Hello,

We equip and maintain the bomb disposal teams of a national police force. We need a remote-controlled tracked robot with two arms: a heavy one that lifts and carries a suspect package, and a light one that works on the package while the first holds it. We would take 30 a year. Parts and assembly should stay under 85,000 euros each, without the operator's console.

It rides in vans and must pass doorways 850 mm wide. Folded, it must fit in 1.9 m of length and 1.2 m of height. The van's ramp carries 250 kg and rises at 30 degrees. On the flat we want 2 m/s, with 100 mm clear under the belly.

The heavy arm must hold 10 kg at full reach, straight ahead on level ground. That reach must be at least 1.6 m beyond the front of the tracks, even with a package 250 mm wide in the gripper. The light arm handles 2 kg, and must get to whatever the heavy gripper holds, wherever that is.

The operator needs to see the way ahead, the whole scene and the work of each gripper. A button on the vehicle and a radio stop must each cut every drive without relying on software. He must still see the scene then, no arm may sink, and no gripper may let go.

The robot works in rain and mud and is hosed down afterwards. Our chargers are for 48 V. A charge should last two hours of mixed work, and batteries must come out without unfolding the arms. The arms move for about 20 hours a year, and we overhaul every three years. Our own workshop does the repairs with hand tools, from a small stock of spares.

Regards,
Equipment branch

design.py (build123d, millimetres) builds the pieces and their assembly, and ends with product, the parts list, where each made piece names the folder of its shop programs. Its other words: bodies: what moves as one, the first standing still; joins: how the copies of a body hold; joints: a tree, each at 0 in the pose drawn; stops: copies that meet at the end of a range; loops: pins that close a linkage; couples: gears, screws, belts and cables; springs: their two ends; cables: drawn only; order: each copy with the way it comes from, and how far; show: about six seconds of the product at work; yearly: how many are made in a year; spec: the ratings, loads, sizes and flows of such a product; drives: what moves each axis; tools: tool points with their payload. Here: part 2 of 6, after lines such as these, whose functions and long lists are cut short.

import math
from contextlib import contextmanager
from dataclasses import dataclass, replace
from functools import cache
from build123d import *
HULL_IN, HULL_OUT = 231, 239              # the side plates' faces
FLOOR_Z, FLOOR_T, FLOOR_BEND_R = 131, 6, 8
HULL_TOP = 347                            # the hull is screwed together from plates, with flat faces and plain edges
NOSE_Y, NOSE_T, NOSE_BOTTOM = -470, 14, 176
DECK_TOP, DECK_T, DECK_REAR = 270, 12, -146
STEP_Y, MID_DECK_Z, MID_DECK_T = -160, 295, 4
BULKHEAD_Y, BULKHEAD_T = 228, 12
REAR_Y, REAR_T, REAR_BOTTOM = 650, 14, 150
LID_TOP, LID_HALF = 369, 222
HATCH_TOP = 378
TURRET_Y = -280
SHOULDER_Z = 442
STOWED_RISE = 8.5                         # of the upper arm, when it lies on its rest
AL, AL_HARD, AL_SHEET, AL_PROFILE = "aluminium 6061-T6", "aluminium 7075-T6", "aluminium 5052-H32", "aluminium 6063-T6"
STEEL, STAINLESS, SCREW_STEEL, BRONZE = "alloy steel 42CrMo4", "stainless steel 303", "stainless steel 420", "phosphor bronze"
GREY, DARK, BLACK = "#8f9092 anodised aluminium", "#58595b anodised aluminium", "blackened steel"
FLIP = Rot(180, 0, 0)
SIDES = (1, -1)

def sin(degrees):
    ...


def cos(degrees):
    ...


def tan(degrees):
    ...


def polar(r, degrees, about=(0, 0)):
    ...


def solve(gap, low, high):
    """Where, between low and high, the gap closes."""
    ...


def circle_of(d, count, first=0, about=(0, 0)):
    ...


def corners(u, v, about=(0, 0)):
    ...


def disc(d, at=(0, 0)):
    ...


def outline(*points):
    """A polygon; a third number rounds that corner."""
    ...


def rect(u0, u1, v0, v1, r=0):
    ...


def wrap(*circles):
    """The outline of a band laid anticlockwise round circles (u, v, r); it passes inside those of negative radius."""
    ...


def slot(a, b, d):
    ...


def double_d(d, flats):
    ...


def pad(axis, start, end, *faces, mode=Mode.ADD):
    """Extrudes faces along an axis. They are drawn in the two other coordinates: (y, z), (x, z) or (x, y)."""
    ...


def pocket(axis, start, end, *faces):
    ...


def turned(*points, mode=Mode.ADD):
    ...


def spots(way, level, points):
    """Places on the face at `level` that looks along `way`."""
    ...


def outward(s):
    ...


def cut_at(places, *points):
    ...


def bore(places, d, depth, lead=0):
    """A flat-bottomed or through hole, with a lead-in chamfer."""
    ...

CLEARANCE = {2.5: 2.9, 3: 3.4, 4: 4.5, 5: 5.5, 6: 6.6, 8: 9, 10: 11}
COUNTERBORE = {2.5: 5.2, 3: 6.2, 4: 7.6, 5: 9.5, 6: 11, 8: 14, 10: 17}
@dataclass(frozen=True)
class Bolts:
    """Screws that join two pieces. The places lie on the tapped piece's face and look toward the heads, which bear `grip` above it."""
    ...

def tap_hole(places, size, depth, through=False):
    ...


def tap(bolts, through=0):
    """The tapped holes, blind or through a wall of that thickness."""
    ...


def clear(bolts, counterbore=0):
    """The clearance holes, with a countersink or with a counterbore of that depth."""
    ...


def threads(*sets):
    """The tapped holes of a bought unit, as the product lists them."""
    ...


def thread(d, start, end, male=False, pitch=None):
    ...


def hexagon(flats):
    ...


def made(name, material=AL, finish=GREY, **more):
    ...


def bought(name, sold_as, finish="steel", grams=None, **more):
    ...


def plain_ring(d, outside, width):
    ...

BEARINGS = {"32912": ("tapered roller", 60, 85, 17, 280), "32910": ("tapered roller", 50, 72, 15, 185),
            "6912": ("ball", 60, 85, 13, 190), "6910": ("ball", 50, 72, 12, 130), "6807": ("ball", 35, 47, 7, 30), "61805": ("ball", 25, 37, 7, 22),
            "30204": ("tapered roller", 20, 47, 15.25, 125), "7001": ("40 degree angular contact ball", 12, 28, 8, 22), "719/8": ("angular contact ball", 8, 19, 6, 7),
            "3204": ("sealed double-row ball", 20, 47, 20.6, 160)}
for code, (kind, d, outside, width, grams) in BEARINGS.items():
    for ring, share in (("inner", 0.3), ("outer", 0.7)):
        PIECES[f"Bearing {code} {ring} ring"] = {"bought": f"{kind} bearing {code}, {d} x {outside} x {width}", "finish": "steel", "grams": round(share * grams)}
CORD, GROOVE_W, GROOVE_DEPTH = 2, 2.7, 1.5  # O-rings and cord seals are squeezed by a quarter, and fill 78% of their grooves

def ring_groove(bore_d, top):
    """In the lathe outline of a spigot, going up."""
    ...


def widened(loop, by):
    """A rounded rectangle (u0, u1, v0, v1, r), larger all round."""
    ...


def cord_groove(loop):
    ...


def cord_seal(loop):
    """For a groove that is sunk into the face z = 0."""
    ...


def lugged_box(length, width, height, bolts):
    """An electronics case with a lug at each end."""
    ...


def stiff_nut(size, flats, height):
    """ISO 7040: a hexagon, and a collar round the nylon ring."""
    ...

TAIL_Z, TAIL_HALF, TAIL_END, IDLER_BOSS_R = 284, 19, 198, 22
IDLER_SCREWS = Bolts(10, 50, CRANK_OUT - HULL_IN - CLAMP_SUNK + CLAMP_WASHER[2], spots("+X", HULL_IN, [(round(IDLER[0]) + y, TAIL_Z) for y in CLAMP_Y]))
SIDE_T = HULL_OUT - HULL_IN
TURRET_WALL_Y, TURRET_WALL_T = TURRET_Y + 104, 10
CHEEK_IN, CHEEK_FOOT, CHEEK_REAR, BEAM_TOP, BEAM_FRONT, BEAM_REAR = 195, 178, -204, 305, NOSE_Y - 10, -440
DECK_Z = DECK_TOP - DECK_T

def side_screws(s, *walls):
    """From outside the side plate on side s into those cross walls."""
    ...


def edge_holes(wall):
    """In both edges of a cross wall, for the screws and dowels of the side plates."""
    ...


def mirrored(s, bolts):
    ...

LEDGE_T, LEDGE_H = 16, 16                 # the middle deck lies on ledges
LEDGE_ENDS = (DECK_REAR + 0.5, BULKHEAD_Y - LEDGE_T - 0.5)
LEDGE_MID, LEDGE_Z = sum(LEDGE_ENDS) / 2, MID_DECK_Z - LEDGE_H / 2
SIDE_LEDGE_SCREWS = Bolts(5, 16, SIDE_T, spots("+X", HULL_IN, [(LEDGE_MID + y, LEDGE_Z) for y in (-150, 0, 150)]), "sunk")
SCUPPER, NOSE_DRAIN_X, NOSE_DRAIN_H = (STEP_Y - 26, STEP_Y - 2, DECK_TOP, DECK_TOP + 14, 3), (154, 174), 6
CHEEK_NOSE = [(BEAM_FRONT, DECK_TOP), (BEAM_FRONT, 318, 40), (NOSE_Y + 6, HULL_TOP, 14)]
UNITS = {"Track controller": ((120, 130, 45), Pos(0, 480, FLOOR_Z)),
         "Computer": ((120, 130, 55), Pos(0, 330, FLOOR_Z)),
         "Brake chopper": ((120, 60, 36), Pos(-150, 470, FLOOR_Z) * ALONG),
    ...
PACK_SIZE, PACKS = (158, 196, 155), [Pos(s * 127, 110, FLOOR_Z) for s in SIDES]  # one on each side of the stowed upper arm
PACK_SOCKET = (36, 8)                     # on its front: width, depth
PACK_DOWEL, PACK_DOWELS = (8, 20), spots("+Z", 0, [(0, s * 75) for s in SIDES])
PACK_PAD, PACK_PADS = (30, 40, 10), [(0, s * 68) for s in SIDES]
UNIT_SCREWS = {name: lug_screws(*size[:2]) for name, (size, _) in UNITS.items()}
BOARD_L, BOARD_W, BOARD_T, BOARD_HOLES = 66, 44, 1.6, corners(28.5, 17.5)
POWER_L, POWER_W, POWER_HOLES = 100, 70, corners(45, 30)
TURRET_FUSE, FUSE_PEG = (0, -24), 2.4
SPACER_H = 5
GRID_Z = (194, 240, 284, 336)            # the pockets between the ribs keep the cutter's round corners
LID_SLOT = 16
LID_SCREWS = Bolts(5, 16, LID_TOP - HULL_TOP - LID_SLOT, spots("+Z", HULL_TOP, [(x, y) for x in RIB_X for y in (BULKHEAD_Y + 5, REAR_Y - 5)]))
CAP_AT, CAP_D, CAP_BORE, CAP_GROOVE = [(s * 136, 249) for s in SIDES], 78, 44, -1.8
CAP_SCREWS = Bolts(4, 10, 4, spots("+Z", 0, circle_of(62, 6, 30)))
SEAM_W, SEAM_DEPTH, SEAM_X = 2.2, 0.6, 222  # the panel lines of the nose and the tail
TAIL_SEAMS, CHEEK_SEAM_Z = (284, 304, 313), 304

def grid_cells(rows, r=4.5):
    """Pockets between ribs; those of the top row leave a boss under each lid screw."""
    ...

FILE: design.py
@made("Rear cap")
def make_rear_cap():
    with BuildPart() as cap:
        turned((0, -6.5), (CAP_BORE / 2 - 0.06, -6.5, 0.5), *ring_groove(CAP_BORE, CAP_GROOVE), (CAP_BORE / 2 - 0.06, 0), (CAP_D / 2, 0), (CAP_D / 2, 8.4, 0.5), (25, 8.4), (25, 3), (0, 3))
        clear(CAP_SCREWS, 4.4)
    return cap.part


SOCKETS, SMALL_SOCKETS = [(-s * 143, 319) for s in SIDES], [(-190, 317), (184, 317), (201, 317)]
PANEL_Y, PANEL_THREAD, PANEL_FLATS, PANEL_PLAY = BULKHEAD_Y + 7, 19, 16, 0.2  # the fittings sit on the pockets' floor; the 19 mm ones in double-D holes
SWITCH_L, CHARGE_SOCKET_L = 28, 22
LEDGE_SCREWS = Bolts(5, 20, LEDGE_T - 5.4, spots("-Y", BULKHEAD_Y, [(x, LEDGE_Z) for x in (-150, 0, 150)]))
CENTRE_LEDGE_FRONT = Bolts(5, 25, DECK_REAR - STEP_Y, spots("-Y", DECK_REAR, [(0, LEDGE_Z)]), "sunk")
CENTRE_LEDGE_REAR = Bolts(5, 40, LEDGE_T + BULKHEAD_T, spots("+Y", BULKHEAD_Y - LEDGE_T, [(s * 9.5, LEDGE_Z) for s in SIDES]))
MID_DECK_ROWS = (((50, 140, 210), STEP_Y + 7), ((50, 125, 215), BULKHEAD_Y - 7), *(((7, HULL_IN - 7), LEDGE_MID + y) for y in (-65, 65)))
MID_DECK_SCREWS = Bolts(4, 12, MID_DECK_T, spots("+Z", MID_DECK_Z, [(s * x, y) for s in SIDES for xs, y in MID_DECK_ROWS for x in xs]), "sunk")
DECK_LOOP, CORD_NAME = (12 - HULL_IN / 2, HULL_IN / 2 - 12, DECK_REAR - 2.3, BULKHEAD_Y - 12, 5), "round cord 2, EPDM, spliced to a ring"


@made("Rear bulkhead")
def make_rear_bulkhead():
    """Ribbed where it stands over the middle deck, open below it for the cables."""
    hole = Rot(0, 0, 90) * double_d(PANEL_THREAD + PANEL_PLAY, PANEL_FLATS + PANEL_PLAY)
    with BuildPart() as wall:
        pad("Y", BULKHEAD_Y, BULKHEAD_Y + BULKHEAD_T, rect(-HULL_IN, HULL_IN, FLOOR_Z, HULL_TOP))
        pocket("Y", BULKHEAD_Y, PANEL_Y, *grid_cells((MID_DECK_Z + MID_DECK_T, GRID_Z[-1])))
        pocket("Y", BULKHEAD_Y, BULKHEAD_Y + BULKHEAD_T, *(rect(s * 10, s * 210, FLOOR_Z + 14, MID_DECK_Z - LEDGE_H - 4, 12) for s in SIDES))
        pocket("Y", PANEL_Y, BULKHEAD_Y + BULKHEAD_T, *(Pos(*at) * hole.fillet_2d(2.2, hole.vertices()) for at in SOCKETS))
        tap_hole(spots("-Y", PANEL_Y, SMALL_SOCKETS), 8, BULKHEAD_T - 7, through=True)
        edge_holes("bulkhead")
        tap(LID_SCREWS)
        tap(LEDGE_SCREWS, through=BULKHEAD_T)
        clear(CENTRE_LEDGE_REAR)
    return wall.part


@made("Deck ledge")
def make_deck_ledge():
    with BuildPart() as ledge:
        pad("X", 1 - HULL_IN, HULL_IN - 1, rect(BULKHEAD_Y - LEDGE_T, BULKHEAD_Y, MID_DECK_Z - LEDGE_H, MID_DECK_Z))
        clear(LEDGE_SCREWS, LEDGE_T - LEDGE_SCREWS.grip)
        clear(CENTRE_LEDGE_REAR)
        tap(MID_DECK_SCREWS)
    return ledge.part


@made("Side ledge")
def make_side_ledge():
    with BuildPart() as ledge:
        pad("Y", *LEDGE_ENDS, rect(HULL_IN - LEDGE_T, HULL_IN, MID_DECK_Z - LEDGE_H, MID_DECK_Z))
        tap(SIDE_LEDGE_SCREWS)
        tap(MID_DECK_SCREWS)
    return ledge.part


@made("Centre ledge")
def make_centre_ledge():
    with BuildPart() as ledge:
        pad("Y", DECK_REAR, BULKHEAD_Y - LEDGE_T, rect(-LEDGE_T, LEDGE_T, MID_DECK_Z - LEDGE_H, MID_DECK_Z))
        for bolts in (CENTRE_LEDGE_FRONT, CENTRE_LEDGE_REAR, MID_DECK_SCREWS):
            tap(bolts)
    return ledge.part


STEP_SCREWS = Bolts(5, 20, DECK_T, spots("-Z", DECK_TOP, [(x, STEP_Y + 7) for x in (-195, 0, 195)]))


@made("Deck step")
def make_deck_step():
    with BuildPart() as wall:
        pad("Y", STEP_Y, DECK_REAR, rect(-HULL_IN, HULL_IN, DECK_TOP, MID_DECK_Z))
        pocket("Y", STEP_Y, STEP_Y + 7, *(rect(s * a, s * b, DECK_TOP + 4, MID_DECK_Z - 5, 4.5) for s in SIDES for a, b in ((8, 42), (58, 132))))
        pocket("Y", STEP_Y, STEP_Y + 12, *(rect(s * 148, s * 186, DECK_TOP + 4, MID_DECK_Z - 5, 4.5) for s in SIDES))
        tap(STEP_SCREWS)
        clear(CENTRE_LEDGE_FRONT)
        tap(MID_DECK_SCREWS)
    return wall.part


PEGS, PEG_STUD, PEG_SEAL = [(-147, 56), (-147, -74)], 14, (6.7, 11, 1)


def middle_deck(s):
    """A lid of the battery bay. Its screws stand outside its cord, in blind holes. With the arm stowed, an angled key reaches the two under the arm,
    and the lid is raised by its outer edge and drawn out; pack and fuses then lie open."""
    # The two lids meet under the upper arm
    with BuildPart() as deck:
        pad("Z", MID_DECK_Z, MID_DECK_Z + MID_DECK_T, rect(s * 0.3, s * (HULL_IN - 0.5), STEP_Y, BULKHEAD_Y - 0.5, 2))
        pocket("Z", MID_DECK_Z, MID_DECK_Z + GROOVE_DEPTH, Pos(s * HULL_IN / 2, 0) * cord_groove(DECK_LOOP))
        clear(MID_DECK_SCREWS)
        if s < 0:
            bore(spots("+Z", MID_DECK_Z + MID_DECK_T, PEGS), CLEARANCE[6], MID_DECK_T)
    return deck.part


@made("Middle deck", AL_SHEET)
def make_middle_deck():
    return middle_deck(1)


@made("Right middle deck", AL_SHEET)
def make_right_middle_deck():
    return middle_deck(-1)


@bought("Peg washer", "bonded sealing washer M6, 6.7 x 11 x 1", "stainless steel", 0.5)
def make_peg_washer():
    return plain_ring(*PEG_SEAL)


@bought("Deck seal", CORD_NAME, "black rubber", 7, material="rubber EPDM")
def make_deck_seal():
    return cord_seal(DECK_LOOP)


@made("Tool peg", STAINLESS, "stainless steel", threads=[thread(6, (0, 0, 0), (0, 0, -PEG_STUD), True)])
def make_tool_peg():
    with BuildPart() as peg:
        turned((0, -PEG_STUD), (3, -PEG_STUD, 0.7), (3, -1.6), (2.3, -1.6), (2.3, 0), (8, 0), (8, 8, 1), (4, 8), (4, 42, 1.5), (0, 42))
    return peg.part


@bought("Peg nut", "ISO7040 M6", "zinc steel")
def make_peg_nut():
    return stiff_nut(6, 10, 5.2)


POST_AT, POST_H, POST_FLATS = (144, -227), 70, 26
TOOL_POST_SCREW = Bolts(8, 25, DECK_T, spots("-Z", DECK_TOP, [POST_AT]))
NOSE_BEAM_SCREWS = Bolts(6, 25, DECK_T, spots("-Z", DECK_TOP, [(x, BEAM_REAR - 8) for x in (-108, -40, 40, 108)]))
BEAM_PAD_HALF = 122
BEAM_PLATE_SCREWS = Bolts(4, 10, 3, spots("+Y", BEAM_REAR, [(s * (BEAM_PAD_HALF - 5), DECK_TOP + 14) for s in SIDES]))
RING_BORE, RING_SPLIT, RING_D, RING_H = 100, 130, 160, 16  # the turret's bearing under the deck
RING_SCREWS = Bolts(6, 25, DECK_T, spots("+Z", 0, circle_of(147, 12, 15)), "sunk")
RING_FRAME = Pos(0, TURRET_Y, DECK_Z)
DECK_WALL_SCREWS = Bolts(6, 25, DECK_T, spots("+Z", DECK_Z, [(s * x, TURRET_WALL_Y + TURRET_WALL_T / 2) for s in SIDES for x in (134, 190)]), "sunk")


@made("Tool post")
def make_tool_post():
    with BuildPart() as post:
        pad("Z", 0, POST_H, hexagon(POST_FLATS))
        tap(TOOL_POST_SCREW.within(Pos(*POST_AT, DECK_TOP)))
    return post.part


@made("Front deck")
def make_front_deck():
    with BuildPart() as deck:
        pad("Z", DECK_Z, DECK_TOP, rect(-HULL_IN, HULL_IN, NOSE_Y + NOSE_T, DECK_REAR) - disc(RING_SPLIT + 2, (0, TURRET_Y)))
        for bolts in (RING_SCREWS.moved(RING_FRAME), DECK_WALL_SCREWS, STEP_SCREWS, TOOL_POST_SCREW, NOSE_BEAM_SCREWS):
            clear(bolts)
        edge_holes("deck")
    return deck.part


@made("Nose beam")
def make_nose_beam():
    with BuildPart() as beam:
        pad("Z", DECK_TOP, BEAM_TOP, rect(-CHEEK_FOOT, CHEEK_FOOT, BEAM_FRONT, BEAM_REAR))
        pad("Z", BEAM_TOP, BEAM_TOP + 3, rect(-BEAM_PAD_HALF, BEAM_PAD_HALF, BEAM_FRONT + 8, BEAM_REAR - 8, 6))
        pocket("Y", BEAM_FRONT, BEAM_FRONT + 5, *(rect(x - 7, x + 7, DECK_TOP - 5, BEAM_TOP - 8, 2.5) for x in (18.2 * (k - 5.5) for k in range(12))))
        pocket("Z", DECK_TOP, DECK_TOP + NOSE_DRAIN_H, *(rect(*(s * x for x in NOSE_DRAIN_X), BEAM_FRONT + 2, BEAM_REAR + 5, 4.5) for s in SIDES))
        tap(NOSE_BEAM_SCREWS)
        tap(BEAM_PLATE_SCREWS)
    return beam.part


@made("Beam plate", AL_SHEET)
def make_beam_plate():
    """Guards the back of the nose beam from what is carried on the deck."""
    with BuildPart() as plate:
        pad("Y", BEAM_REAR, BEAM_REAR + BEAM_PLATE_SCREWS.grip, rect(-BEAM_PAD_HALF, BEAM_PAD_HALF, DECK_TOP + 3, BEAM_TOP - 1, 3))
        clear(BEAM_PLATE_SCREWS)
    return plate.part


def cheek(s):
    """Carries the idler's clamp screws; hollow above them."""
    with BuildPart() as block:
        pad("X", s * CHEEK_FOOT, s * HULL_IN, outline((CHEEK_REAR, DECK_TOP), (CHEEK_REAR, HULL_TOP, 3), *CHEEK_NOSE[::-1]))
        pocket("X", s * CHEEK_FOOT, s * CHEEK_IN, rect(BEAM_REAR, CHEEK_REAR, DECK_TOP, HULL_TOP))
        pocket("Y", BEAM_FRONT, BEAM_REAR, outline((s * CHEEK_FOOT, BEAM_TOP), (s * CHEEK_IN, HULL_TOP), (s * CHEEK_FOOT, HULL_TOP)))
        pocket("X", s * CHEEK_IN, s * (CHEEK_IN + 4), rect(BEAM_REAR + 12, CHEEK_REAR - 12, DECK_TOP + 10, HULL_TOP - 10, 7))
        pocket("X", s * (CHEEK_IN + 8), s * HULL_IN, rect(BEAM_REAR, CHEEK_REAR - 28, TAIL_Z + 14, HULL_TOP - 7, 11))
        pocket("Z", HULL_TOP - 1.5, HULL_TOP, *(slot((s * 220, y), (s * (HULL_IN + 4), y), 5) for y in (-300, -265, -230)))
        pocket("Y", BEAM_FRONT, BEAM_FRONT + SEAM_DEPTH, slot((s * SEAM_X, DECK_TOP), (s * SEAM_X, HULL_TOP), SEAM_W), slot((s * SEAM_X, CHEEK_SEAM_Z), (s * HULL_IN, CHEEK_SEAM_Z), SEAM_W))
        tap(mirrored(s, IDLER_SCREWS))
        tap(side_screws(s, "cheek"))
    return block.part


@made("Left cheek")
def make_left_cheek():
    return cheek(1)


@made("Right cheek")
def make_right_cheek():
    return cheek(-1)


COVER_HALF, COVER_Z, COVER_T, NOSE_CAMERA_Z = 118, (192, 264), 8, 238
COVER_SCREWS = Bolts(3, 10, COVER_T - 3.3, spots("-Y", NOSE_Y + COVER_T, [(x, COVER_Z[0] + 4.5) for x in (-82, -27, 27, 82)] + [(s * (COVER_HALF - 4.5), z) for s in SIDES for z in (210, 252)]))
COVER_WAY = widened((-COVER_HALF, COVER_HALF, *COVER_Z, 19), -11)
COVER_LOOP = widened(COVER_WAY, 2.6)
LAMP_X, LAMP_Z, LAMP_W, LAMP_H, LAMP_SUNK = 143, 243, 32, 36, 11
LAMP_WAY = (-11, 11, -10, 10, 2.2)        # behind each lamp's bonded window
CREASE_Z, COVER_CREASE_X = 252, 105
COVER_FRAME = (-COVER_HALF - 4, COVER_HALF + 4, NOSE_BOTTOM + 6, DECK_TOP + 3, 2.5)  # the shallow panel round the cover
LAMP_SCREWS = Bolts(4, 16, NOSE_T - 6, spots("+Z", 0, [(x, -30) for x in (-9, 9)]))
CAMERA_SCREWS = Bolts(2.5, 8, 2.5, spots("+Z", 0, corners(15, 12.5)))


def lamp_frame(s):
    return Location(Plane((s * LAMP_X, NOSE_Y + NOSE_T, LAMP_Z), x_dir=(1, 0, 0), z_dir=(0, -1, 0)))


NOSE_CAMERA = Location(Plane((0, NOSE_Y + COVER_T, NOSE_CAMERA_Z), x_dir=(1, 0, 0), z_dir=(0, -1, 0)))


@made("Nose plate")
def make_nose_plate():
    with BuildPart() as plate:
        pad("Y", NOSE_Y, NOSE_Y + NOSE_T, rect(-HULL_IN, HULL_IN, NOSE_BOTTOM, DECK_TOP))
        pocket("Y", NOSE_Y, NOSE_Y + COVER_T, rect(-COVER_HALF - 1.5, COVER_HALF + 1.5, COVER_Z[0] - 1.5, COVER_Z[1] + 1.5, 12))
        pocket("Y", NOSE_Y, NOSE_Y + 2 * SEAM_DEPTH, rect(*COVER_FRAME))
        pocket("Y", NOSE_Y, NOSE_Y + NOSE_T, rect(*COVER_WAY))
        pocket("Y", NOSE_Y, NOSE_Y + COVER_T + GROOVE_DEPTH, cord_groove(COVER_LOOP))
        for s in SIDES:
            near, far, tip = s * (LAMP_X - LAMP_W / 2), s * (LAMP_X + LAMP_W / 2), s * 174
            for z0, z1, n0, n1, depth in ((LAMP_Z - LAMP_H / 2, LAMP_Z + LAMP_H / 2, 230, 250, LAMP_SUNK), (189, 220, 200, 217, 6)):
                pocket("Y", NOSE_Y, NOSE_Y + depth, outline((near, z0, 2.2), (far, z0, 2.2), (far, n0), (tip, n0, 2.2), (tip, n1, 2.2), (far, n1), (far, z1, 2.2), (near, z1, 2.2)))
            pocket("Y", NOSE_Y, NOSE_Y + NOSE_T, Pos(s * LAMP_X, LAMP_Z) * rect(*LAMP_WAY))
            pocket("Y", NOSE_Y, NOSE_Y + SEAM_DEPTH, slot((s * SEAM_X, NOSE_BOTTOM), (s * SEAM_X, DECK_TOP), SEAM_W), slot((tip + 3 * s, CREASE_Z), (s * HULL_IN, CREASE_Z), SEAM_W))
            clear(LAMP_SCREWS.moved(lamp_frame(s)))
        edge_holes("nose")
        tap(COVER_SCREWS, through=NOSE_T - COVER_T)
    return plate.part


@made("Front cover")
def make_front_cover():
    with BuildPart() as cover:
        pad("Y", NOSE_Y, NOSE_Y + COVER_T, rect(-COVER_HALF, COVER_HALF, *COVER_Z, 10.5))
        bore(spots("-Y", NOSE_Y, [(0, NOSE_CAMERA_Z)]), 48.4, 2.8)
        bore(spots("-Y", NOSE_Y, [(0, NOSE_CAMERA_Z)]), 24, COVER_T)
        clear(COVER_SCREWS)
        for x, _, z in (p.position for p in COVER_SCREWS.places):
            pocket("Y", NOSE_Y, NOSE_Y + COVER_T - COVER_SCREWS.grip, slot((x, z), (1.1 * x, z) if abs(x) > COVER_CREASE_X else (x, z - 10), COUNTERBORE[COVER_SCREWS.size]))
        pocket("Y", NOSE_Y, NOSE_Y + SEAM_DEPTH, *(slot(*((s * COVER_CREASE_X, z) for z in COVER_Z), SEAM_W) for s in SIDES))
        clear(CAMERA_SCREWS.moved(NOSE_CAMERA), COVER_T - CAMERA_SCREWS.grip)
    return cover.part


@bought("Front cover seal", CORD_NAME, "black rubber", 2, material="rubber EPDM")
def make_front_cover_seal():
    return cord_seal(COVER_LOOP)


@bought("Nose lamp", "LED driving lamp 12 to 60 V, 6 W, IP67", "#202022 plastic", 60, threads=threads(LAMP_SCREWS))
def make_nose_lamp():
    with BuildPart() as lamp:
        pad("Z", -18, 0, rect(-19, 19, -37, 12, 3))
        pad("Z", 0, NOSE_T - LAMP_SUNK - 0.5, rect(*widened(LAMP_WAY, -0.4)))
        tap(LAMP_SCREWS)
    return lamp.part


@bought("Lamp window", "toughened glass pane 31 x 35 x 2.5", "#26282a glass", 7, material="glass")
def make_lamp_window():
    with BuildPart() as glass:
        pad("Z", 0, WINDOW_T, rect(*widened((-LAMP_W / 2, LAMP_W / 2, -LAMP_H / 2, LAMP_H / 2, 2.5), -0.5)))
    return glass.part


@bought("Camera module", "HD network camera module, 2 W, fed over its Ethernet pair, with lens and lamp output", "#202022 plastic", 45, threads=threads(CAMERA_SCREWS))
def make_camera_module():
    with BuildPart() as camera:
        pad("Z", -26, 0, rect(-17.5, 17.5, -14.8, 14.8, 2.5))
        pad("Z", 0, 2.5, disc(18))
        tap(CAMERA_SCREWS)
    return camera.part


# The rear lid, and what stands on it.
HATCH, SIDE_HATCH, SIDE_HATCH_T = (-152, 212, 300, 490), (-217, -159, 320, 630), 3
HATCH_WAY, SIDE_HATCH_WAY = (HATCH[0] + 16, HATCH[1] - 12, HATCH[2] + 14, HATCH[3] - 14, 12), (SIDE_HATCH[0] + 11, SIDE_HATCH[1] - 11, SIDE_HATCH[2] + 20, SIDE_HATCH[3] - 20, 12)
HATCH_LOOP, SIDE_HATCH_LOOP = widened(HATCH_WAY, 3.5), widened(SIDE_HATCH_WAY, 2.3)
LID_LOOP = (-HULL_IN - SIDE_T / 2, HULL_IN + SIDE_T / 2, BULKHEAD_Y + BULKHEAD_T - 1.8, REAR_Y - REAR_T + 3, 5)
HATCH_SCREWS = Bolts(4, 10, HATCH_TOP - LID_TOP - 4.4, spots("+Z", LID_TOP, [(x, y) for x in (-144, -74, -4, 66, 136, 204) for y in (HATCH[2] + 5, HATCH[3] - 5)]))
SIDE_HATCH_SCREWS = Bolts(3, 8, SIDE_HATCH_T, spots("+Z", LID_TOP, [(x, y) for x in (SIDE_HATCH[0] + 5, SIDE_HATCH[1] - 5) for y in range(330, 630, 72)]), "sunk")
MAST, REST = Pos(130, 420, HATCH_TOP), Pos(3, 380, HATCH_TOP)
ANTENNAS = (Pos(180, 440, HATCH_TOP), Pos(-188, 430, LID_TOP + SIDE_HATCH_T))
STOP_BUTTON = Pos(-188, 555, LID_TOP + SIDE_HATCH_T)  # in a 22.3 hole to IEC 60947-5-1
GLAND_THREAD = 10                         # a gland under the hatch seals the mast's cable
BREATHERS = [(157, 372), (93, 360)]
RADIO, RADIO_SIZE = Pos(-40, 420, LID_TOP) * FLIP, (110, 64, 30)  # under the hatch
RADIO_SCREWS = Bolts(4, 10, 4, spots("+Z", 0, [(s * 64, 0) for s in SIDES]))
MAST_SCREWS = Bolts(4, 12, 6, spots("+Z", 0, circle_of(39, 4, 45)))
REST_SCREWS = Bolts(5, 20, 12, spots("+Z", 0, [(s * 39.5, 0) for s in SIDES]))
LID_FITTINGS = spots("+Y", REAR_Y, [(x, HULL_TOP + 8) for x in (84, 132, 180)]) + spots("+Z", LID_TOP, [(LID_HALF - 3, y) for y in range(270, 620, 68)])  # blind holes for accessories
MOUNT_H = 10
MOUNT_SCREWS = Bolts(3, 10, MOUNT_H - 3.3, spots("+Z", 0, corners(15, 15)))
EARTH_SCREWS = [Bolts(4, 8, 0, spots(outward(s), s * 20, [(0, MOUNT_H / 2)])) for s in SIDES]


@made("Rear lid")
def make_rear_lid():
    with BuildPart() as lid:
        pad("Z", HULL_TOP, HULL_TOP + 4, rect(-HULL_OUT, HULL_OUT, BULKHEAD_Y, REAR_Y, 3))
        pad("Z", HULL_TOP, LID_TOP, rect(-LID_HALF, LID_HALF, BULKHEAD_Y, REAR_Y, 3))
        pocket("Z", HULL_TOP, LID_TOP - 5, rect(6 - LID_HALF + 10, LID_HALF - 6, BULKHEAD_Y + 16, REAR_Y - 16, 12))
        pocket("Z", HULL_TOP, LID_TOP, rect(*HATCH_WAY), rect(*SIDE_HATCH_WAY))
        pocket("Z", HULL_TOP, HULL_TOP + GROOVE_DEPTH, cord_groove(LID_LOOP))
        pocket("Z", LID_TOP - GROOVE_DEPTH, LID_TOP, cord_groove(HATCH_LOOP), cord_groove(SIDE_HATCH_LOOP))
        for p in LID_SCREWS.places:
            x, y = p.position.X, p.position.Y
            pocket("Z", LID_TOP - LID_SLOT, LID_TOP, slot((x, y), (x, y + math.copysign(10, y - 400)), 10))
        clear(LID_SCREWS)
        tap(HATCH_SCREWS, through=5)
        tap(SIDE_HATCH_SCREWS, through=LID_TOP - HULL_TOP)
        tap_hole(LID_FITTINGS, 3, 6)
    return lid.part


@bought("Rear lid seal", CORD_NAME, "black rubber", 7, material="rubber EPDM")
def make_rear_lid_seal():
    return cord_seal(LID_LOOP)


@bought("Hatch seal", CORD_NAME, "black rubber", 4, material="rubber EPDM")
def make_hatch_seal():
    return cord_seal(HATCH_LOOP)


@bought("Side hatch seal", CORD_NAME, "black rubber", 2, material="rubber EPDM")
def make_side_hatch_seal():
    return cord_seal(SIDE_HATCH_LOOP)


@made("Hatch")
def make_hatch():
    with BuildPart() as hatch:
        pad("Z", LID_TOP, HATCH_TOP, rect(*HATCH, 10))
        clear(HATCH_SCREWS)
        for x, y, _ in (p.position for p in HATCH_SCREWS.places):
            pocket("Z", LID_TOP + HATCH_SCREWS.grip, HATCH_TOP, slot((x, y), (x, y + math.copysign(10, y - REST.position.Y)), COUNTERBORE[HATCH_SCREWS.size]))
        for bolts in (MAST_SCREWS.moved(MAST), REST_SCREWS.moved(REST), MOUNT_SCREWS.moved(ANTENNAS[0]), RADIO_SCREWS.moved(RADIO)):
            tap(bolts, through=HATCH_TOP - LID_TOP)
        bore([ANTENNAS[0]], 9, HATCH_TOP - LID_TOP)
        tap_hole([MAST], GLAND_THREAD, HATCH_TOP - LID_TOP, through=True)
        tap_hole(spots("+Z", HATCH_TOP, BREATHERS), 8, HATCH_TOP - LID_TOP, through=True)
    return hatch.part


@made("Side hatch", AL_SHEET)
def make_side_hatch():
    with BuildPart() as hatch:
        pad("Z", LID_TOP, LID_TOP + SIDE_HATCH_T, rect(*SIDE_HATCH, 4))
        clear(SIDE_HATCH_SCREWS)
        tap(MOUNT_SCREWS.moved(ANTENNAS[1]), through=SIDE_HATCH_T)
        bore([ANTENNAS[1]], 9, SIDE_HATCH_T)
        bore([STOP_BUTTON], 22.3, SIDE_HATCH_T)
    return hatch.part


@made("Arm rest", "acetal (POM)", "#2c2c2e plastic")
def make_arm_rest():
    """Its top slopes like the stowed upper arm, whose tube lies on it and spares the shoulder's teeth on rough ground."""
    under = (BIG_GEAR.centres + MAIN.tube[0] / 2) / cos(STOWED_RISE)
    top = lambda y: SHOULDER_Z - under + (REST.position.Y + y - TURRET_Y) * tan(STOWED_RISE) - HATCH_TOP
    with BuildPart() as rest:
        pad("Z", 0, 22, rect(-46, 46, -20, 20, 4))
        pad("X", -33, 33, outline((-16, 22), (16, 22), (16, top(16)), (-16, top(-16))))
        clear(REST_SCREWS, 10)
    return rest.part


@made("Antenna mount")
def make_antenna_mount():
    with BuildPart() as mount:
        pad("Z", 0, MOUNT_H, rect(-20, 20, -20, 20, 5))
        clear(MOUNT_SCREWS, 3.3)
        for bolts in EARTH_SCREWS:
            tap(bolts)
        tap_hole(spots("+Z", MOUNT_H, [(0, 0)]), 10, MOUNT_H, through=True)
    return mount.part


ANTENNA, WHIP_D, WHIP_FOOT, WHIP_TIP, COIL = "whip antenna 50 ohm with loading coil and M10 base", 2.5, 92, 624, (186, 236)


@bought("Antenna base", ANTENNA, "#1e1e20 rubber", 45, threads=[thread(10, (0, 0, 0), (0, 0, -MOUNT_H), True)])
def make_antenna_base():
    with BuildPart() as base:
        turned((0, -MOUNT_H), (5, -MOUNT_H), (5, 0), (10.5, 0), (10.5, 16), (5, 34), (4.5, 76), (3.2, 78), (3.2, WHIP_FOOT), (0, WHIP_FOOT))
    return base.part


@bought("Antenna whip", ANTENNA, "stainless steel", 20)
def make_antenna_whip():
    with BuildPart() as whip:
        turned((0, WHIP_FOOT), (WHIP_D / 2, WHIP_FOOT), (WHIP_D / 2, WHIP_TIP - 12), (2, WHIP_TIP - 12), (2, WHIP_TIP, 0.8), (0, WHIP_TIP))
    return whip.part


@bought("Antenna coil", ANTENNA, "#1e1e20 rubber", 6)
def make_antenna_coil():
    with BuildPart() as coil:
        turned((WHIP_D / 2, COIL[0]), (4, COIL[0], 1.5), (4, COIL[1], 1.5), (WHIP_D / 2, COIL[1]))
    return coil.part


MAST_D, MAST_WALL, MAST_WAY, MAST_SOCKET, MAST_FOOT_H, MAST_TOP = 14, 2.5, 9, 60, 89, 600
MAST_CLAMP = Bolts(4, 8, -0.5, spots("-Y", -15.5, [(0, MAST_FOOT_H - 8)]), "set")
HEAD_H, HEAD_SOCKET = 44, 14
HEAD = MAST * Pos(0, 0, MAST_TOP - HEAD_SOCKET)
HEAD_CLAMP = Bolts(4, 6, -1, spots("+Y", 14, [(0, 7)]), "set")
HEAD_CAMERA_SCREWS = Bolts(2.5, 12, 6, spots("+Y", 8, [(s * 9, 20) for s in SIDES]))
LENS_D, LENS_Z, LENS_OUT = 15, 28, 18     # the mast camera's two lenses stand out of the head, and see past its edges


@made("Mast foot")
def make_mast_foot():
    with BuildPart() as foot:
        turned((MAST_WAY / 2, 0), (24.5, 0), (24.5, 6, 0.5), (13.5, 6), (13.5, MAST_FOOT_H - 18), (15.5, MAST_FOOT_H - 18), (15.5, MAST_FOOT_H, 3),
               (MAST_D / 2 + 0.05, MAST_FOOT_H, 0.5), (MAST_D / 2 + 0.05, MAST_FOOT_H - MAST_SOCKET), (MAST_WAY / 2, MAST_FOOT_H - MAST_SOCKET))
        clear(MAST_SCREWS)
        tap(MAST_CLAMP, through=10)
    return foot.part


@made("Mast tube", AL_HARD)
def make_mast_tube():
    return plain_ring(MAST_D - 2 * MAST_WALL, MAST_D, MAST_TOP - MAST_FOOT_H + MAST_SOCKET)


@made("Mast head")
def make_mast_head():
    half = [(9.5, 0), (17, 9, 2), (17, HEAD_H - 9), (20, HEAD_H - 6, 1), (20, HEAD_H, 1)]
    with BuildPart() as head:
        pad("Y", -14, 14, outline(*half, *((-p[0], *p[1:]) for p in half[::-1])))
        pocket("Y", -14, 8, rect(-13, 13, HEAD_SOCKET + 2, HEAD_H - 4, 3.5))
        pocket("Y", 8, 14, disc(LENS_D + 0.6, (0, LENS_Z)))
        bore(spots("-Z", 0, [(0, 0)]), MAST_D + 0.1, HEAD_SOCKET)
        bore(spots("-Z", 0, [(0, 0)]), MAST_WAY, HEAD_SOCKET + 2)
        tap(HEAD_CLAMP, through=9)
        clear(HEAD_CAMERA_SCREWS)
    return head.part


@bought("Mast camera", "all-round network camera with two lenses of 190 degrees back to back, 12 V 4 W, IP67", "#7c7d80 plastic", 40, threads=threads(HEAD_CAMERA_SCREWS))
def make_mast_camera():
    with BuildPart() as camera:
        pad("Y", -12, 8, rect(-12.7, 12.7, HEAD_SOCKET + 2.3, HEAD_H - 4.3, 3.5))
        pad("Y", -LENS_OUT, LENS_OUT, disc(LENS_D, (0, LENS_Z)))
        bore(spots("-Y", -12, [(s * 10, 22) for s in SIDES]), 3.4, 2)
        tap(HEAD_CAMERA_SCREWS)
    return camera.part


def panel_part(thread_d, head_d, head_h, body):
    """A round fitting with its head on z = 0."""
    with BuildPart() as fitting:
        turned((0, -body), (thread_d / 2, -body), (thread_d / 2, 0), (head_d / 2, 0), (head_d / 2, head_h, 0.15 * head_h), (0, head_h))
    return fitting.part


def panel_nut(d, flats):
    with BuildPart() as nut:
        pad("Z", 0, 4, hexagon(flats) - disc(d))
    return nut.part


@bought("Stop button", "emergency stop button 22 mm, 2 NC 6 A, IP67", "#7c7d80 plastic", 70, threads=[thread(22, (0, 0, 0), (0, 0, -14), True, 1)])
def make_stop_button():
    with BuildPart() as button:
        turned((0, -38), (10, -38), (10, -14), (11, -14), (11, 0), (19, 0), (19, 9, 2), (9, 9), (9, 16), (20, 16), (20, 26, 5), (0, 26))
    return button.part


@bought("Stop button nut", "panel nut M22 x 1", "#202022 plastic", 5, threads=[thread(22, (0, 0, 0), (0, 0, 4), pitch=1)])
def make_stop_button_nut():
    return panel_nut(22, 27)


def flatted_fitting(body):
    """Two flats on its thread keep it from turning in the panel."""
    with BuildPart() as fitting:
        turned((0, 0), (13, 0), (13, 5, 0.75), (0, 5))
        pad("Z", -body, 0, double_d(PANEL_THREAD, PANEL_FLATS))
    return fitting.part


@bought("Main switch", "sealed key switch 19 mm, 16 across flats, with panel gasket, 48 V 10 A", "#161618 plastic", 40, threads=[thread(PANEL_THREAD, (0, 0, 0), (0, 0, -16), True, 1)])
def make_main_switch():
    return flatted_fitting(SWITCH_L)


@bought("Charge socket", "sealed panel socket 19 mm, 16 across flats, with panel gasket and cap, 2 poles 60 V 15 A", "#161618 plastic", 35, threads=[thread(PANEL_THREAD, (0, 0, 0), (0, 0, -16), True, 1)])
def make_charge_socket():
    return flatted_fitting(CHARGE_SOCKET_L)


@bought("Panel nut", "panel nut M19 x 1", "brass", 8, threads=[thread(19, (0, 0, 0), (0, 0, 4), pitch=1)])
def make_panel_nut():
    return panel_nut(19, 23)


@bought("Service socket", "M8 panel socket with cap, 4 poles 30 V 3 A", "#161618 plastic", 6, threads=[thread(8, (0, 0, 0), (0, 0, -6), True)])
def make_service_socket():
    return panel_part(8, 11, 5, 6)


@bought("Mast gland", "brass cable gland, thread 10 x 1.5, for cables of 3 to 6, IP68", "brass", 9, threads=[thread(GLAND_THREAD, (0, 0, 0), (0, 0, -7), True)])
def make_mast_gland():
    with BuildPart() as gland:
        turned((0, -7), (GLAND_THREAD / 2, -7, 0.6), (GLAND_THREAD / 2, 5), (6.5, 5), (6.5, 17, 2), (0, 17))
        pad("Z", 0, 3.5, hexagon(13))
        pocket("Z", -7, 17, disc(4.2))
    return gland.part

@bought("Breather", "membrane vent plug M8, IP67", "#6a6b6e plastic", 4, threads=[thread(8, (0, 0, 0), (0, 0, -5), True)])
def make_breather():
    return panel_part(8, 13, 5, 5)


@bought("Battery pack", "lithium-ion pack 48 V 20 Ah 60 A in its case, with grip, protection circuit, thermistor, and a keyed socket: power, charging (fused 15 A) and key (fused 5 A)", "#23344e plastic", 6400)
def make_battery_pack():
    """It stands on two dowels, and the deck's pads hold it down: with its lid off and its plug drawn, it lifts straight out, 5 clear of the stowed arm."""
    length, width, height = PACK_SIZE
    with BuildPart() as pack:
        pad("Z", 0, height, rect(-length / 2, length / 2, -width / 2, width / 2, 4))
        pocket("X", -55, 55, rect(-36, 36, height - 36, height) - rect(-10, 10, height - 14, height - 2, 4))
        pad("Y", -width / 2 - PACK_SOCKET[1], -width / 2, rect(-PACK_SOCKET[0] / 2, PACK_SOCKET[0] / 2, height - 65, height - 10, 4))
        bore([p * FLIP for p in PACK_DOWELS], PACK_DOWEL[0] + 0.2, PACK_DOWEL[1] - FLOOR_T + 1, 1)
    return pack.part


@bought("Pack pad", "self-adhesive pad of firm EPDM foam, 30 x 40 x 10", "black rubber", 3, material="foam")
def make_pack_pad():
    with BuildPart() as foam:
        Box(*PACK_PAD, align=(Align.CENTER, Align.CENTER, Align.MAX))
    return foam.part


@bought("Track controller", "two-channel brushless controller 60 V 2 x 60 A with brake outputs, safe torque off, CAN", "#202022 paint", 750)
def make_track_controller():
    return lugged_box(*UNITS["Track controller"][0], UNIT_SCREWS["Track controller"])


@bought("Brake chopper", "brake chopper with resistor, clamps at 56 V, 300 W on a metal floor, 3 kW peak", "aluminium", 600)
def make_brake_chopper():
    return lugged_box(*UNITS["Brake chopper"][0], UNIT_SCREWS["Brake chopper"])


@bought("Stop receiver", "radio safety stop receiver 12 V 2 W, two relay contacts 60 V 2 A that open on the operator's button or when the link is lost", "#202022 plastic", 180)
def make_stop_receiver():
    return lugged_box(*UNITS["Stop receiver"][0], UNIT_SCREWS["Stop receiver"])


@bought("Arm fuse", "fuse 58 V 50 A in covered holder", "#202022 plastic", 70)
def make_arm_fuse():
    return lugged_box(*UNITS["Arm fuse"][0], UNIT_SCREWS["Arm fuse"])


@bought("Return bar", "covered busbar 150 A, five studs", "#202022 plastic", 110)
def make_return_bar():
    return lugged_box(*UNITS["Return bar"][0], UNIT_SCREWS["Return bar"])


@bought("Computer", "fanless vehicle computer 12 V 20 W with Ethernet ports for the cameras, two CAN ports and tilt sensor", "aluminium", 900)
def make_computer():
    return lugged_box(*UNITS["Computer"][0], UNIT_SCREWS["Computer"])


@bought("Contactor", "sealed contactor 48 V 150 A with precharge, coil 48 V 3 W", "#202022 plastic", 420)
def make_contactor():
    return lugged_box(*UNITS["Contactor"][0], UNIT_SCREWS["Contactor"])


@bought("Main fuse", "fuse 58 V 100 A in covered holder", "#202022 plastic", 70)
def make_main_fuse():
    return lugged_box(*UNITS["Main fuse"][0], UNIT_SCREWS["Main fuse"])


@bought("Radio", "two-band control and video radio 12 V 10 W", "aluminium", 280)
def make_radio():
    return lugged_box(*RADIO_SIZE, RADIO_SCREWS)


@bought("Board spacer", "nylon spacer 3.2 x 6 x 5", "white plastic", 1)
def make_board_spacer():
    return plain_ring(3.2, 6, SPACER_H)


def circuit_board(length, width, holes, pegs=()):
    with BuildPart() as board:
        pad("Z", 0, BOARD_T, rect(-length / 2, length / 2, -width / 2, width / 2))
        bore(spots("+Z", BOARD_T, holes), 3.2, BOARD_T)
        for at in pegs:
            pocket("Z", 0, BOARD_T, disc(FUSE_PEG, at))
    return board.part


@made("Driver board", "FR4", "green plastic")
def make_driver_board():
    return circuit_board(BOARD_L, BOARD_W, BOARD_HOLES)


@made("Power board", "FR4", "green plastic")
def make_power_board():
    return circuit_board(POWER_L, POWER_W, POWER_HOLES, [TURRET_FUSE])


# ================================================================ worm drives
# Each is drawn about its joint's axis Z with the output at +Z. The worm lies along X under the wheel, and the motor stands at hand * X.
# The gears run in grease and pass about half of the motor's torque. At lead angles of 7.1 and 5.7 degrees they don't surely lock: the motors' spring brakes hold the arms.
# Wheels of spun-cast CuSn12Ni, worms hardened and polished. The shoulder is loaded most: with 10 kg at full reach (820 N m) it has, to DIN 3996, 630 MPa on the flanks
# and 50 MPa of shear at the roots, at peak torque 740 and 70; for some hundred hours of slow running 900 and 100 are allowed.
# Caps, motor plates, link flanges and the arms' lids are laid on flange sealant, which is not drawn


@dataclass(frozen=True)
class Size:
    """One size of joint and link."""
    name: str
    half: float                # of the housing's width
    module: float
    backlash: float
    worm_d: float
    hub: float                 # half the wheel's length
    face: float
    flats: float               # the hexagon that drives the shaft
    bearings: tuple            # output side, far side, worm
    seal: tuple                # outside diameter, width
    flange: tuple              # diameter, from z, to z
    flange_screws: tuple       # size, pitch circle, count
    dowels: tuple              # between those screws: diameter, length, count
    bore: float
    nut: tuple                 # outside diameter, width
    worm_seat: float
    drive_end: tuple           # diameter, across its flats
    motor_face: float
    plate: float
    motor: tuple               # diameter, length, output diameter, screw size, screw length, pitch circle, count
    pilot: float               # the motor's nose, which centres it on the worm
    corner: tuple              # screw size, offset, length
    tube: tuple                # diameter, wall, flange thickness
    neck: tuple                # of the flange, up to the weld: diameter, length
    box: tuple                 # length, end wall, side wall, corner radius, lid thickness
    cover: tuple               # thickness, screw size, screw length
    room: tuple                # the encoder's room: radius, depth, x of its tip, radius of its tip
    lid: tuple                 # over that room: thickness, screw length
    ways: tuple                # cable ways: diameter, radius about the worm, angles from the far side
    liner: tuple               # of each way in the motor plate, its collar trapped against the housing: bore, outside diameter, collar

    lead = property(lambda s: math.pi * s.module)
    groove_root = property(lambda s: s.lead / 2 - 2.4 * s.module * tan(PRESSURE_ANGLE))
    front = property(lambda s: BEARINGS[s.bearings[0]][1:4])
    back = property(lambda s: BEARINGS[s.bearings[1]][1:4])
    thrust = property(lambda s: BEARINGS[s.bearings[2]][1:4])
    bosses = property(lambda s: (s.front[0] + 4, math.floor(0.4 * s.back[0] + 0.6 * s.back[1])))
    worm_half = property(lambda s: 9 * s.module)
    worm_root = property(lambda s: s.worm_d / 2 - 1.2 * s.module)
    worm_end = property(lambda s: s.worm_seat + s.thrust[2])
    nut_z = property(lambda s: -s.hub - s.back[2] - s.nut[1])
    motor_z = property(lambda s: s.motor_face + s.plate - SPIGOT)
    link_start = property(lambda s: s.motor_face + s.plate)
    tube_bore = property(lambda s: s.tube[0] - 2 * s.tube[1])
    flange_l = property(lambda s: s.tube[2] + s.neck[1])
    spigot_d = property(lambda s: s.tube_bore + 1.5 * s.tube[1])
    lanes = property(lambda s: [polar(s.ways[1], a) for a in s.ways[2]])
    dowel_spots = property(lambda s: spots("+Z", s.flange[2], circle_of(s.flange_screws[1], s.dowels[2])))

    def output_screws(self, length, grip, kind="cap"):
        size, pitch_circle, count = self.flange_screws
        return Bolts(size, length, grip, spots("+Z", self.flange[2], circle_of(pitch_circle, count, 180 / count)), kind)

    @property
    def corner_screws(self):
        """In the motor's frame: through the link's flange and the motor plate, into the housing."""
        size, offset, length = self.corner
        return Bolts(size, length, self.tube[2] + self.plate, spots("+Z", self.motor_face, corners(offset, offset)))

    @property
    def motor_screws(self):
        return Bolts(*self.motor[3:5], self.plate - SPIGOT, spots("-Z", self.motor_z, circle_of(*self.motor[5:], 180 / self.motor[6])))

    @property
    def reader(self):
        return Location(Plane((0, self.nut[0] / 2 + 1, self.room[1] - self.half), x_dir=(-1, 0, 0), z_dir=(0, 0, -1)))


SPIGOT, ENCODER_T, HEX_PLAY = 2, 3.5, 0.04
SOCKET, WELD_LIP, WELD_PLAY = 10, (1, 3), 0.2  # a tube's socket in a box; the lip that centres it on a flange and backs the weld
PRESSURE_ANGLE = 20                       # worms of form ZA, DIN 3975
LINER_PRESS, LINER_COLLAR, NUT_PITCH = 0.2, 1, 1.5
SHIM, WASHER_T, COVER_SPIGOT = 0.5, 2, 6  # shims set the output's bearings, and the washers under the worm's bearings set those
MAIN = Size("Main", half=43, module=4, backlash=0.3, worm_d=32, hub=15, face=28, flats=51, bearings=("32912", "32910", "30204"), seal=(75, 8), flange=(88, 44, 54), flange_screws=(8, 72, 8),
            dowels=(8, 16, 4), bore=38, nut=(62, 7), worm_seat=42, drive_end=(16, 12), motor_face=85, plate=7, motor=(56, 200, 22, 5, 12, 31, 6), pilot=40, corner=(8, 34, 30),
            tube=(80, 3, 10), neck=(81, 18), box=(190, 16, 6, 11, 6), cover=(8, 4, 12), room=(47, 10, 54, 14.5), lid=(8, 16), ways=(7, 33.7, (-17, 0, 17)), liner=(6, 7, 8.7))
WRIST_SIZE = replace(MAIN, face=16, bearings=("6912", "6910", "30204"), motor=(42, 130, *MAIN.motor[2:]), room=(47, 13, 54, 14.5))
SHOULDER_SIZE = replace(MAIN, motor=(63, 210, *MAIN.motor[2:]))  # a three-stage high-torque gearhead of this size bears 100 N m
LIGHT = Size("Light", half=29, module=2, backlash=0.2, worm_d=20, hub=10, face=16, flats=26, bearings=("6807", "61805", "7001"), seal=(42, 4), flange=(56, 24, 31.5), flange_screws=(5, 45, 6),
             dowels=(5, 10, 2), bore=16, nut=(32, 5), worm_seat=27, drive_end=(10, 7), motor_face=58, plate=6, motor=(32, 115, 13, 2.5, 8, 18.5, 4), pilot=24, corner=(5, 22.5, 20),
             tube=(50, 2.5, 7), neck=(52, 12), box=(170, 13, 6, 6.5, 5), cover=(6, 3, 10), room=(33, 10, 36, 9.5), lid=(5, 10), ways=(5.5, 19, (-13, 13)), liner=(5, 6, 7.5))


@dataclass(frozen=True)
class Gear:
    size: Size
    teeth: int
    radius: float              # of the housing
    cap_face: float
    hand: int
    cap: tuple                 # thickness, screw size, screw length, screws as (x, y) in the motor's frame
    pieces: tuple              # shaft, wheel, cover, cap, lid of the encoder's room

    pitch_r = property(lambda g: g.teeth * g.size.module / 2)
    outside_r = property(lambda g: g.pitch_r + 1.5 * g.size.module)
    centres = property(lambda g: g.pitch_r + g.size.worm_d / 2)
    cavity_d = property(lambda g: 2 * g.outside_r + 2)
    cover_d = property(lambda g: g.cavity_d + 5 * g.size.cover[1] + 1)
    groove = property(lambda g: g.size.half - g.size.cover[0] - 1.5)
    tip = property(lambda g: (g.hand * g.size.room[2], -g.centres))

    @property
    def motor_frame(self):
        """On the worm's middle, Z toward the motor, X toward the cable ways."""
        return Location(Plane((0, -self.centres, 0), x_dir=(0, 0, -1), z_dir=(self.hand, 0, 0)))

    @property
    def cover_screws(self):
        thick, size, length = self.size.cover
        return Bolts(size, length, thick - size - 0.4, spots("+Z", self.size.half - thick, circle_of((self.cavity_d + self.cover_d) / 2, 6)))

    @property
    def cap_screws(self):
        """In the motor's frame."""
        thick, size, length, points = self.cap
        return Bolts(size, length, thick - size - 0.4, spots("-Z", thick - self.cap_face, points))

    @property
    def lid_screws(self):
        s = self.size
        ring = [polar(s.room[0] + 4.5, 90 + self.hand * a) for a in (-55, 45, 135)]
        return Bolts(3, s.lid[1], s.lid[0], spots("-Z", -s.half, [*ring, (self.tip[0], self.tip[1] - s.room[3] - 4.5)]), "sunk")

    def throat_r(self, z):
        """The wheel's rim is hollowed to an arc from edge to edge."""
        s = self.size
        depth = self.outside_r - self.pitch_r - s.module
        r = s.face ** 2 / (8 * depth) + depth / 2
        return self.pitch_r + s.module + r - math.sqrt(r * r - z * z)

    def teardrop(self, more=0):
        return wrap((0, 0, self.size.room[0] + more), (*self.tip, self.size.room[3] + more))


ROUND_CAP_D, SQUARE_CAP = 78, 50
BIG_GEAR = Gear(MAIN, 32, 85, 85, 1, (8, 5, 12, tuple(circle_of(63, 6))), ("Main output shaft", "Main wheel", "Main gear cover", "Main worm cap", "Main encoder lid"))
WRIST_GEAR = Gear(WRIST_SIZE, 24, 70, 70, -1, (8, 5, 12, tuple(circle_of(62, 8, 22.5))), ("Wrist output shaft", "Wrist wheel", "Wrist gear cover", "Wrist worm cap", None))
LIGHT_GEAR = Gear(LIGHT, 40, 55, 55, -1, (6, 4, 10, tuple(corners(19, 19))), ("Light output shaft", "Light wheel", "Light gear cover", "Light worm cap", "Light encoder lid"))
SMALL_GEAR = replace(LIGHT_GEAR, teeth=28, radius=45, pieces=("Light output shaft", "Small wheel", "Small gear cover", "Light worm cap", "Small encoder lid"))
TURRET_GEAR = replace(BIG_GEAR, pieces=("Main output shaft", "Main wheel", "Dark gear cover", "Dark worm cap", "Dark encoder lid"))
SHOULDER_GEAR = replace(TURRET_GEAR, size=SHOULDER_SIZE)
READER_H = 7
READER_SCREWS = Bolts(3, 12, READER_H, spots("+Z", 0, [(x, 8) for x in (-8, 8)]))
MOUNT_T, MOUNT_AT = 13, (-20, -38)        # the light arm's mount, on the far side of the wrist's housing
ARM_MOUNT_SCREWS = Bolts(5, 16, MOUNT_T - 5.4, spots("-Z", -MAIN.half, [(-50, 22), (0, 56), (52, 20), (42, -46)]))
PLUG_SCREWS = Bolts(6, 8, -1, spots("-Z", -WRIST_GEAR.cap_face, [(x, 36.5) for x in (-31, 31)]), "set")
WRIST_TOP = -WRIST_GEAR.centres - MAIN.half
GREASE_PLUG, GREASE_THREAD, PLATE_RECESS = spots("-Y", WRIST_TOP, [(8, 0)])[0], 10, (40, 64, -29, 29, 3.2)
ELBOW_PLUG = spots("-Y", -SMALL_GEAR.centres - LIGHT.half, [(0, 0)])[0]
JACKING_HOLES = spots("-Z", -WRIST_GEAR.cap_face, circle_of(60, 2, 45))


def cap_outline(gear, play=0):
    half = SQUARE_CAP / 2 + play
    return rect(-half, half, -half, half, 5 + play) if gear.size is LIGHT else disc(ROUND_CAP_D + 2 * play)


def gear_housing(gear, shape, round_under=0):
    s, hand = gear.size, gear.hand
    floor, way_d = s.room[1] - s.half, s.ways[0]
    reliefs = [polar((s.thrust[1] / 2 + s.half) / 2, a - 90 * hand) for a in (-28, 0, 28) if a or gear is not WRIST_GEAR]  # drilled beside the worm to save weight, but not past a grease plug
    with BuildPart() as housing:
        pad("Z", -s.half, s.half, shape)
        if round_under:
            pocket("X", -hand * gear.cap_face, hand * (round_under - gear.cap_face), rect(-gear.centres - s.half, -gear.centres, -s.half, s.half) - disc(2 * s.half, (-gear.centres, 0)))
        turned((0, s.half), (gear.cover_d / 2 + 0.2, s.half), (gear.cover_d / 2 + 0.2, s.half - s.cover[0]), (gear.cavity_d / 2, s.half - s.cover[0], 0.5), (gear.cavity_d / 2, -s.hub),
               (s.back[1] / 2, -s.hub, 0.5), (s.back[1] / 2, -s.hub - s.back[2]), (s.nut[0] / 2 + 1, -s.hub - s.back[2]), (s.nut[0] / 2 + 1, floor), (0, floor), mode=Mode.SUBTRACT)
        pocket("Z", -s.half, floor, gear.teardrop())
        pocket("Z", -s.half, round(way_d / 2 - s.lanes[0][0] + 0.3, 1), slot(gear.tip, [0.7 * v for v in gear.tip], 2 * s.room[3] - 0.6))
        pocket("X", -hand * gear.cap_face, hand * (gear.cap[0] - gear.cap_face), Pos(-gear.centres, 0) * cap_outline(gear, 0.2))
        cut_at([gear.motor_frame], (0, -gear.cap_face), (s.thrust[1] / 2 + 0.5, -gear.cap_face), (s.thrust[1] / 2 + 0.5, -s.worm_end - 4), (s.thrust[1] / 2, -s.worm_end - 4),
               (s.thrust[1] / 2, s.motor_face - 0.5), (s.thrust[1] / 2 + 0.5, s.motor_face), (0, s.motor_face))
        bore([gear.motor_frame * p for p in spots("+Z", s.motor_face, s.lanes)], way_d, s.motor_face - s.room[2])
        tap(s.corner_screws.moved(gear.motor_frame))
        tap(gear.cap_screws.moved(gear.motor_frame))
        tap(gear.cover_screws)
        tap(READER_SCREWS.moved(s.reader))
        if gear is WRIST_GEAR:
            tap(ARM_MOUNT_SCREWS)
            tap(PLUG_SCREWS.moved(gear.motor_frame))
            tap_hole([GREASE_PLUG], GREASE_THREAD, s.half - s.thrust[1] / 2 + 1, through=True)
            pocket("Y", WRIST_TOP, WRIST_TOP + 1.5, rect(*PLATE_RECESS))
        else:
            tap(gear.lid_screws)
        if gear is SMALL_GEAR:
            tap_hole([ELBOW_PLUG], GREASE_THREAD, s.half - s.thrust[1] / 2 + 1.5, through=True)
        else:
            bore([gear.motor_frame * p for p in spots("+Z", s.motor_face, reliefs)], s.half - s.thrust[1] / 2 - 6.5, s.motor_face + s.worm_seat)
    return housing.part


def housing_outline(gear, corner=None):
    """Flat where the motor and the cap go, round about the wheel or squarer with that corner radius."""
    s, low = gear.size, -gear.centres - gear.size.half
    cap, motor = -gear.hand * gear.cap_face, gear.hand * s.motor_face
    if corner:
        return outline((cap, low), (motor, low), (motor, gear.radius, gear.radius - 10), (cap, gear.radius, corner))
    shoulders = [[(x, low + 2 * s.half, 0)] * (abs(x) > gear.radius) for x in (motor, cap)]
    return wrap(*[(cap, low, 0), (motor, low, 0), *shoulders[0], (0, 0, gear.radius), *shoulders[1]][::gear.hand])


@made("Shoulder housing", finish=DARK)
def make_shoulder_housing():
    """Serves the turret too."""
    return gear_housing(BIG_GEAR, housing_outline(BIG_GEAR), 90)


@made("Elbow housing")
def make_elbow_housing():
    return gear_housing(BIG_GEAR, housing_outline(BIG_GEAR, 62), 90)


@made("Wrist housing")
def make_wrist_housing():
    return gear_housing(WRIST_GEAR, housing_outline(WRIST_GEAR))


@bought("Grease plug", "sealing plug M10 with flat head and bonded washer", "aluminium", 6, threads=[thread(GREASE_THREAD, (0, 0, 0), (0, 0, -9), True)])
def make_grease_plug():
    with BuildPart() as plug:
        add(panel_part(GREASE_THREAD, 22, 2.5, 9))
        pocket("Z", -2, 2.5, hexagon(5))
    return plug.part


@made("Light housing")
def make_light_housing():
    return gear_housing(LIGHT_GEAR, housing_outline(LIGHT_GEAR))


@made("Small housing")
def make_small_housing():
    return gear_housing(SMALL_GEAR, housing_outline(SMALL_GEAR))


def gear_cover(gear):
    """Carries the output bearing, the shaft seal, and an O-ring on its spigot."""
    s = gear.size
    seat, ledge, spigot = s.front[1] / 2, s.half - s.cover[0], gear.cavity_d / 2 - 0.06
    mouth = [(s.seal[0] / 2, s.half, 0.5)] if s.flange[1] > s.half else [(s.seal[0] / 2, s.flange[1] - 1, 0.5), (s.flange[0] / 2 + 1, s.flange[1] - 1), (s.flange[0] / 2 + 1, s.half)]
    with BuildPart() as cover:
        turned((seat, s.hub, 0.5), (seat + 6, s.hub), (seat + 6, ledge - COVER_SPIGOT), (spigot, ledge - COVER_SPIGOT, 0.5), *ring_groove(gear.cavity_d, gear.groove), (spigot, ledge),
               (gear.cover_d / 2, ledge), (gear.cover_d / 2, s.half, 0.5), *mouth[::-1], (s.seal[0] / 2, s.hub + s.front[2] + SHIM), (seat, s.hub + s.front[2] + SHIM))
        clear(gear.cover_screws, s.cover[1] + 0.4)
    return cover.part


def worm_cap(gear):
    """In the motor's frame; its spigot takes the worm's thrust."""
    s, inside = gear.size, gear.cap[0] - gear.cap_face
    spigot = s.thrust[1] / 2 - 0.02
    with BuildPart() as cap:
        pad("Z", -gear.cap_face, inside, cap_outline(gear))
        turned((0, inside), (spigot, inside), (spigot, -s.worm_end, 0.5), (0.85 * spigot, -s.worm_end), (0.85 * spigot, -s.worm_end - 4), (0, -s.worm_end - 4))
        if gear is BIG_GEAR:
            bore(spots("-Z", -gear.cap_face, [(0, 0)]), s.thrust[1], 1.5)
        if gear is WRIST_GEAR:
            tap_hole(JACKING_HOLES, 3, gear.cap[0], through=True)
        clear(gear.cap_screws, gear.cap[1] + 0.4)
    return cap.part


def encoder_lid(gear):
    s = gear.size
    with BuildPart() as lid:
        pad("Z", -s.half - s.lid[0], -s.half, gear.teardrop(9))
        pocket("Z", 2 - s.half - s.lid[0], -s.half, gear.teardrop())
        clear(gear.lid_screws)
    return lid.part


def rolled_point(gear, z, x, r, normal):
    """In the plane z the worm is a rack that rolls on the pitch circle. This is where its point (x, r), with that normal, touches the wheel."""
    advance, height = gear.size.lead / math.tau, math.sqrt(r * r - z * z)
    ahead = (gear.size.worm_d / 2 - height) * cos(normal) / (sin(normal) * height / r + cos(normal) * advance * z / r ** 2)
    rolled = math.degrees((x + advance * math.atan2(z, height) + ahead) / gear.pitch_r)
    return polar(ahead, rolled - 90, polar(gear.centres - height, rolled))


def wheel_flank(gear, z, side):
    """Points on one side of the tooth space about +X, from the rim down into the fully rounded root."""
    s = gear.size
    half_thread = lambda r: s.lead / 4 + s.backlash / 2 - (r - s.worm_d / 2) * tan(PRESSURE_ANGLE)
    on_flank = lambda r: rolled_point(gear, z, side * half_thread(r), r, 90 - side * (90 - PRESSURE_ANGLE))
    tip = s.worm_d / 2 + s.module
    foot = solve(lambda r: math.hypot(*on_flank(r)) - gear.throat_r(z), math.hypot(gear.centres - gear.outside_r, z), tip)
    nose = half_thread(tip) / cos(PRESSURE_ANGLE)
    root = [rolled_point(gear, z, *polar(nose, a, (0, tip - nose * sin(PRESSURE_ANGLE))), a) for a in (90 - side * 60, 90 - side * 40, 90)]
    return [on_flank(foot + (tip - foot) * k) for k in (0, 0.2, 0.45, 0.7, 1)] + root


def wheel_section(gear, z):
    """All the teeth, cut in the plane z."""
    points, pitch = wheel_flank(gear, z, -1) + wheel_flank(gear, z, 1)[-2::-1], 360 / gear.teeth
    start, end = (math.degrees(math.atan2(y, x)) for x, y in (points[-1], points[0]))
    space = Edge.make_spline(points, parameters=list(range(len(points))))
    land = Edge.make_three_point_arc(*(polar(gear.throat_r(z), a) for a in (start, (start + end + pitch) / 2, end + pitch)))
    return Pos(0, 0, z) * Face(Wire([Rot(0, 0, k * pitch) * edge for k in range(gear.teeth) for edge in (space, land)]))


def worm_wheel(gear):
    """Throated: roots and flanks wrap the worm, and touch it along lines. Each end of the hub bears on the inner ring of a bearing, and stays clear of the outer ring."""
    # The tooth spaces are milled one by one on a dividing head, to the form that a hob like the worm would cut, and run in with their worm
    s = gear.size
    hub, rim = s.front[0] / 2 + 6, gear.pitch_r - 4 * s.module
    with BuildPart() as wheel:
        loft([wheel_section(gear, s.face * k / 6) for k in range(-3, 4)])
        for side, boss in zip(SIDES, s.bosses):
            pad("Z", 0, side * s.hub, disc(boss))
        pocket("Z", -s.hub, s.hub, hexagon(s.flats + HEX_PLAY))
        if s is MAIN:
            pocket("Z", -s.hub, s.hub, *(disc(rim - hub, p) for p in circle_of(hub + rim, 12)))
    return wheel.part


def worm_outline(s):
    journal, neck, end = s.thrust[0] / 2, s.worm_root - 0.1, s.motor_face - 5
    half = [(journal, s.worm_end, 0.5), (journal, s.worm_seat - WASHER_T), (neck, s.worm_seat - WASHER_T), (neck, s.worm_half), (s.worm_d / 2 + s.module, s.worm_half - 2.3 * s.module)]
    return [(0, -s.worm_end), *((r, -z, *rest) for r, z, *rest in half), *half[::-1], (s.drive_end[0] / 2, s.worm_end), (s.drive_end[0] / 2, end, 0.5), (0, end)]


def worm(s):
    """One start, right-handed. Z points to the motor."""
    root, tip, journal, end = s.worm_root, s.worm_d / 2 + s.module, s.thrust[0] / 2, s.motor_face - 5
    flank = (tip + 0.3 - root) * tan(PRESSURE_ANGLE)
    groove = Plane.XZ * outline((root, -s.groove_root / 2), (tip + 0.3, -s.groove_root / 2 - flank), (tip + 0.3, s.groove_root / 2 + flank), (root, s.groove_root / 2))
    turn = Solid.sweep(groove, Wire([Edge.make_helix(s.lead, s.lead, s.worm_d / 2)]), is_frenet=True)
    with BuildPart() as screw:
        turned(*worm_outline(s))
        for k in range(-4, 4):
            add(Pos(0, 0, k * s.lead) * turn, mode=Mode.SUBTRACT)
        pocket("Z", end - s.drive_end[0], end, *(rect(k * s.drive_end[1] / 2, k * journal, -journal, journal) for k in SIDES))
    return screw.part
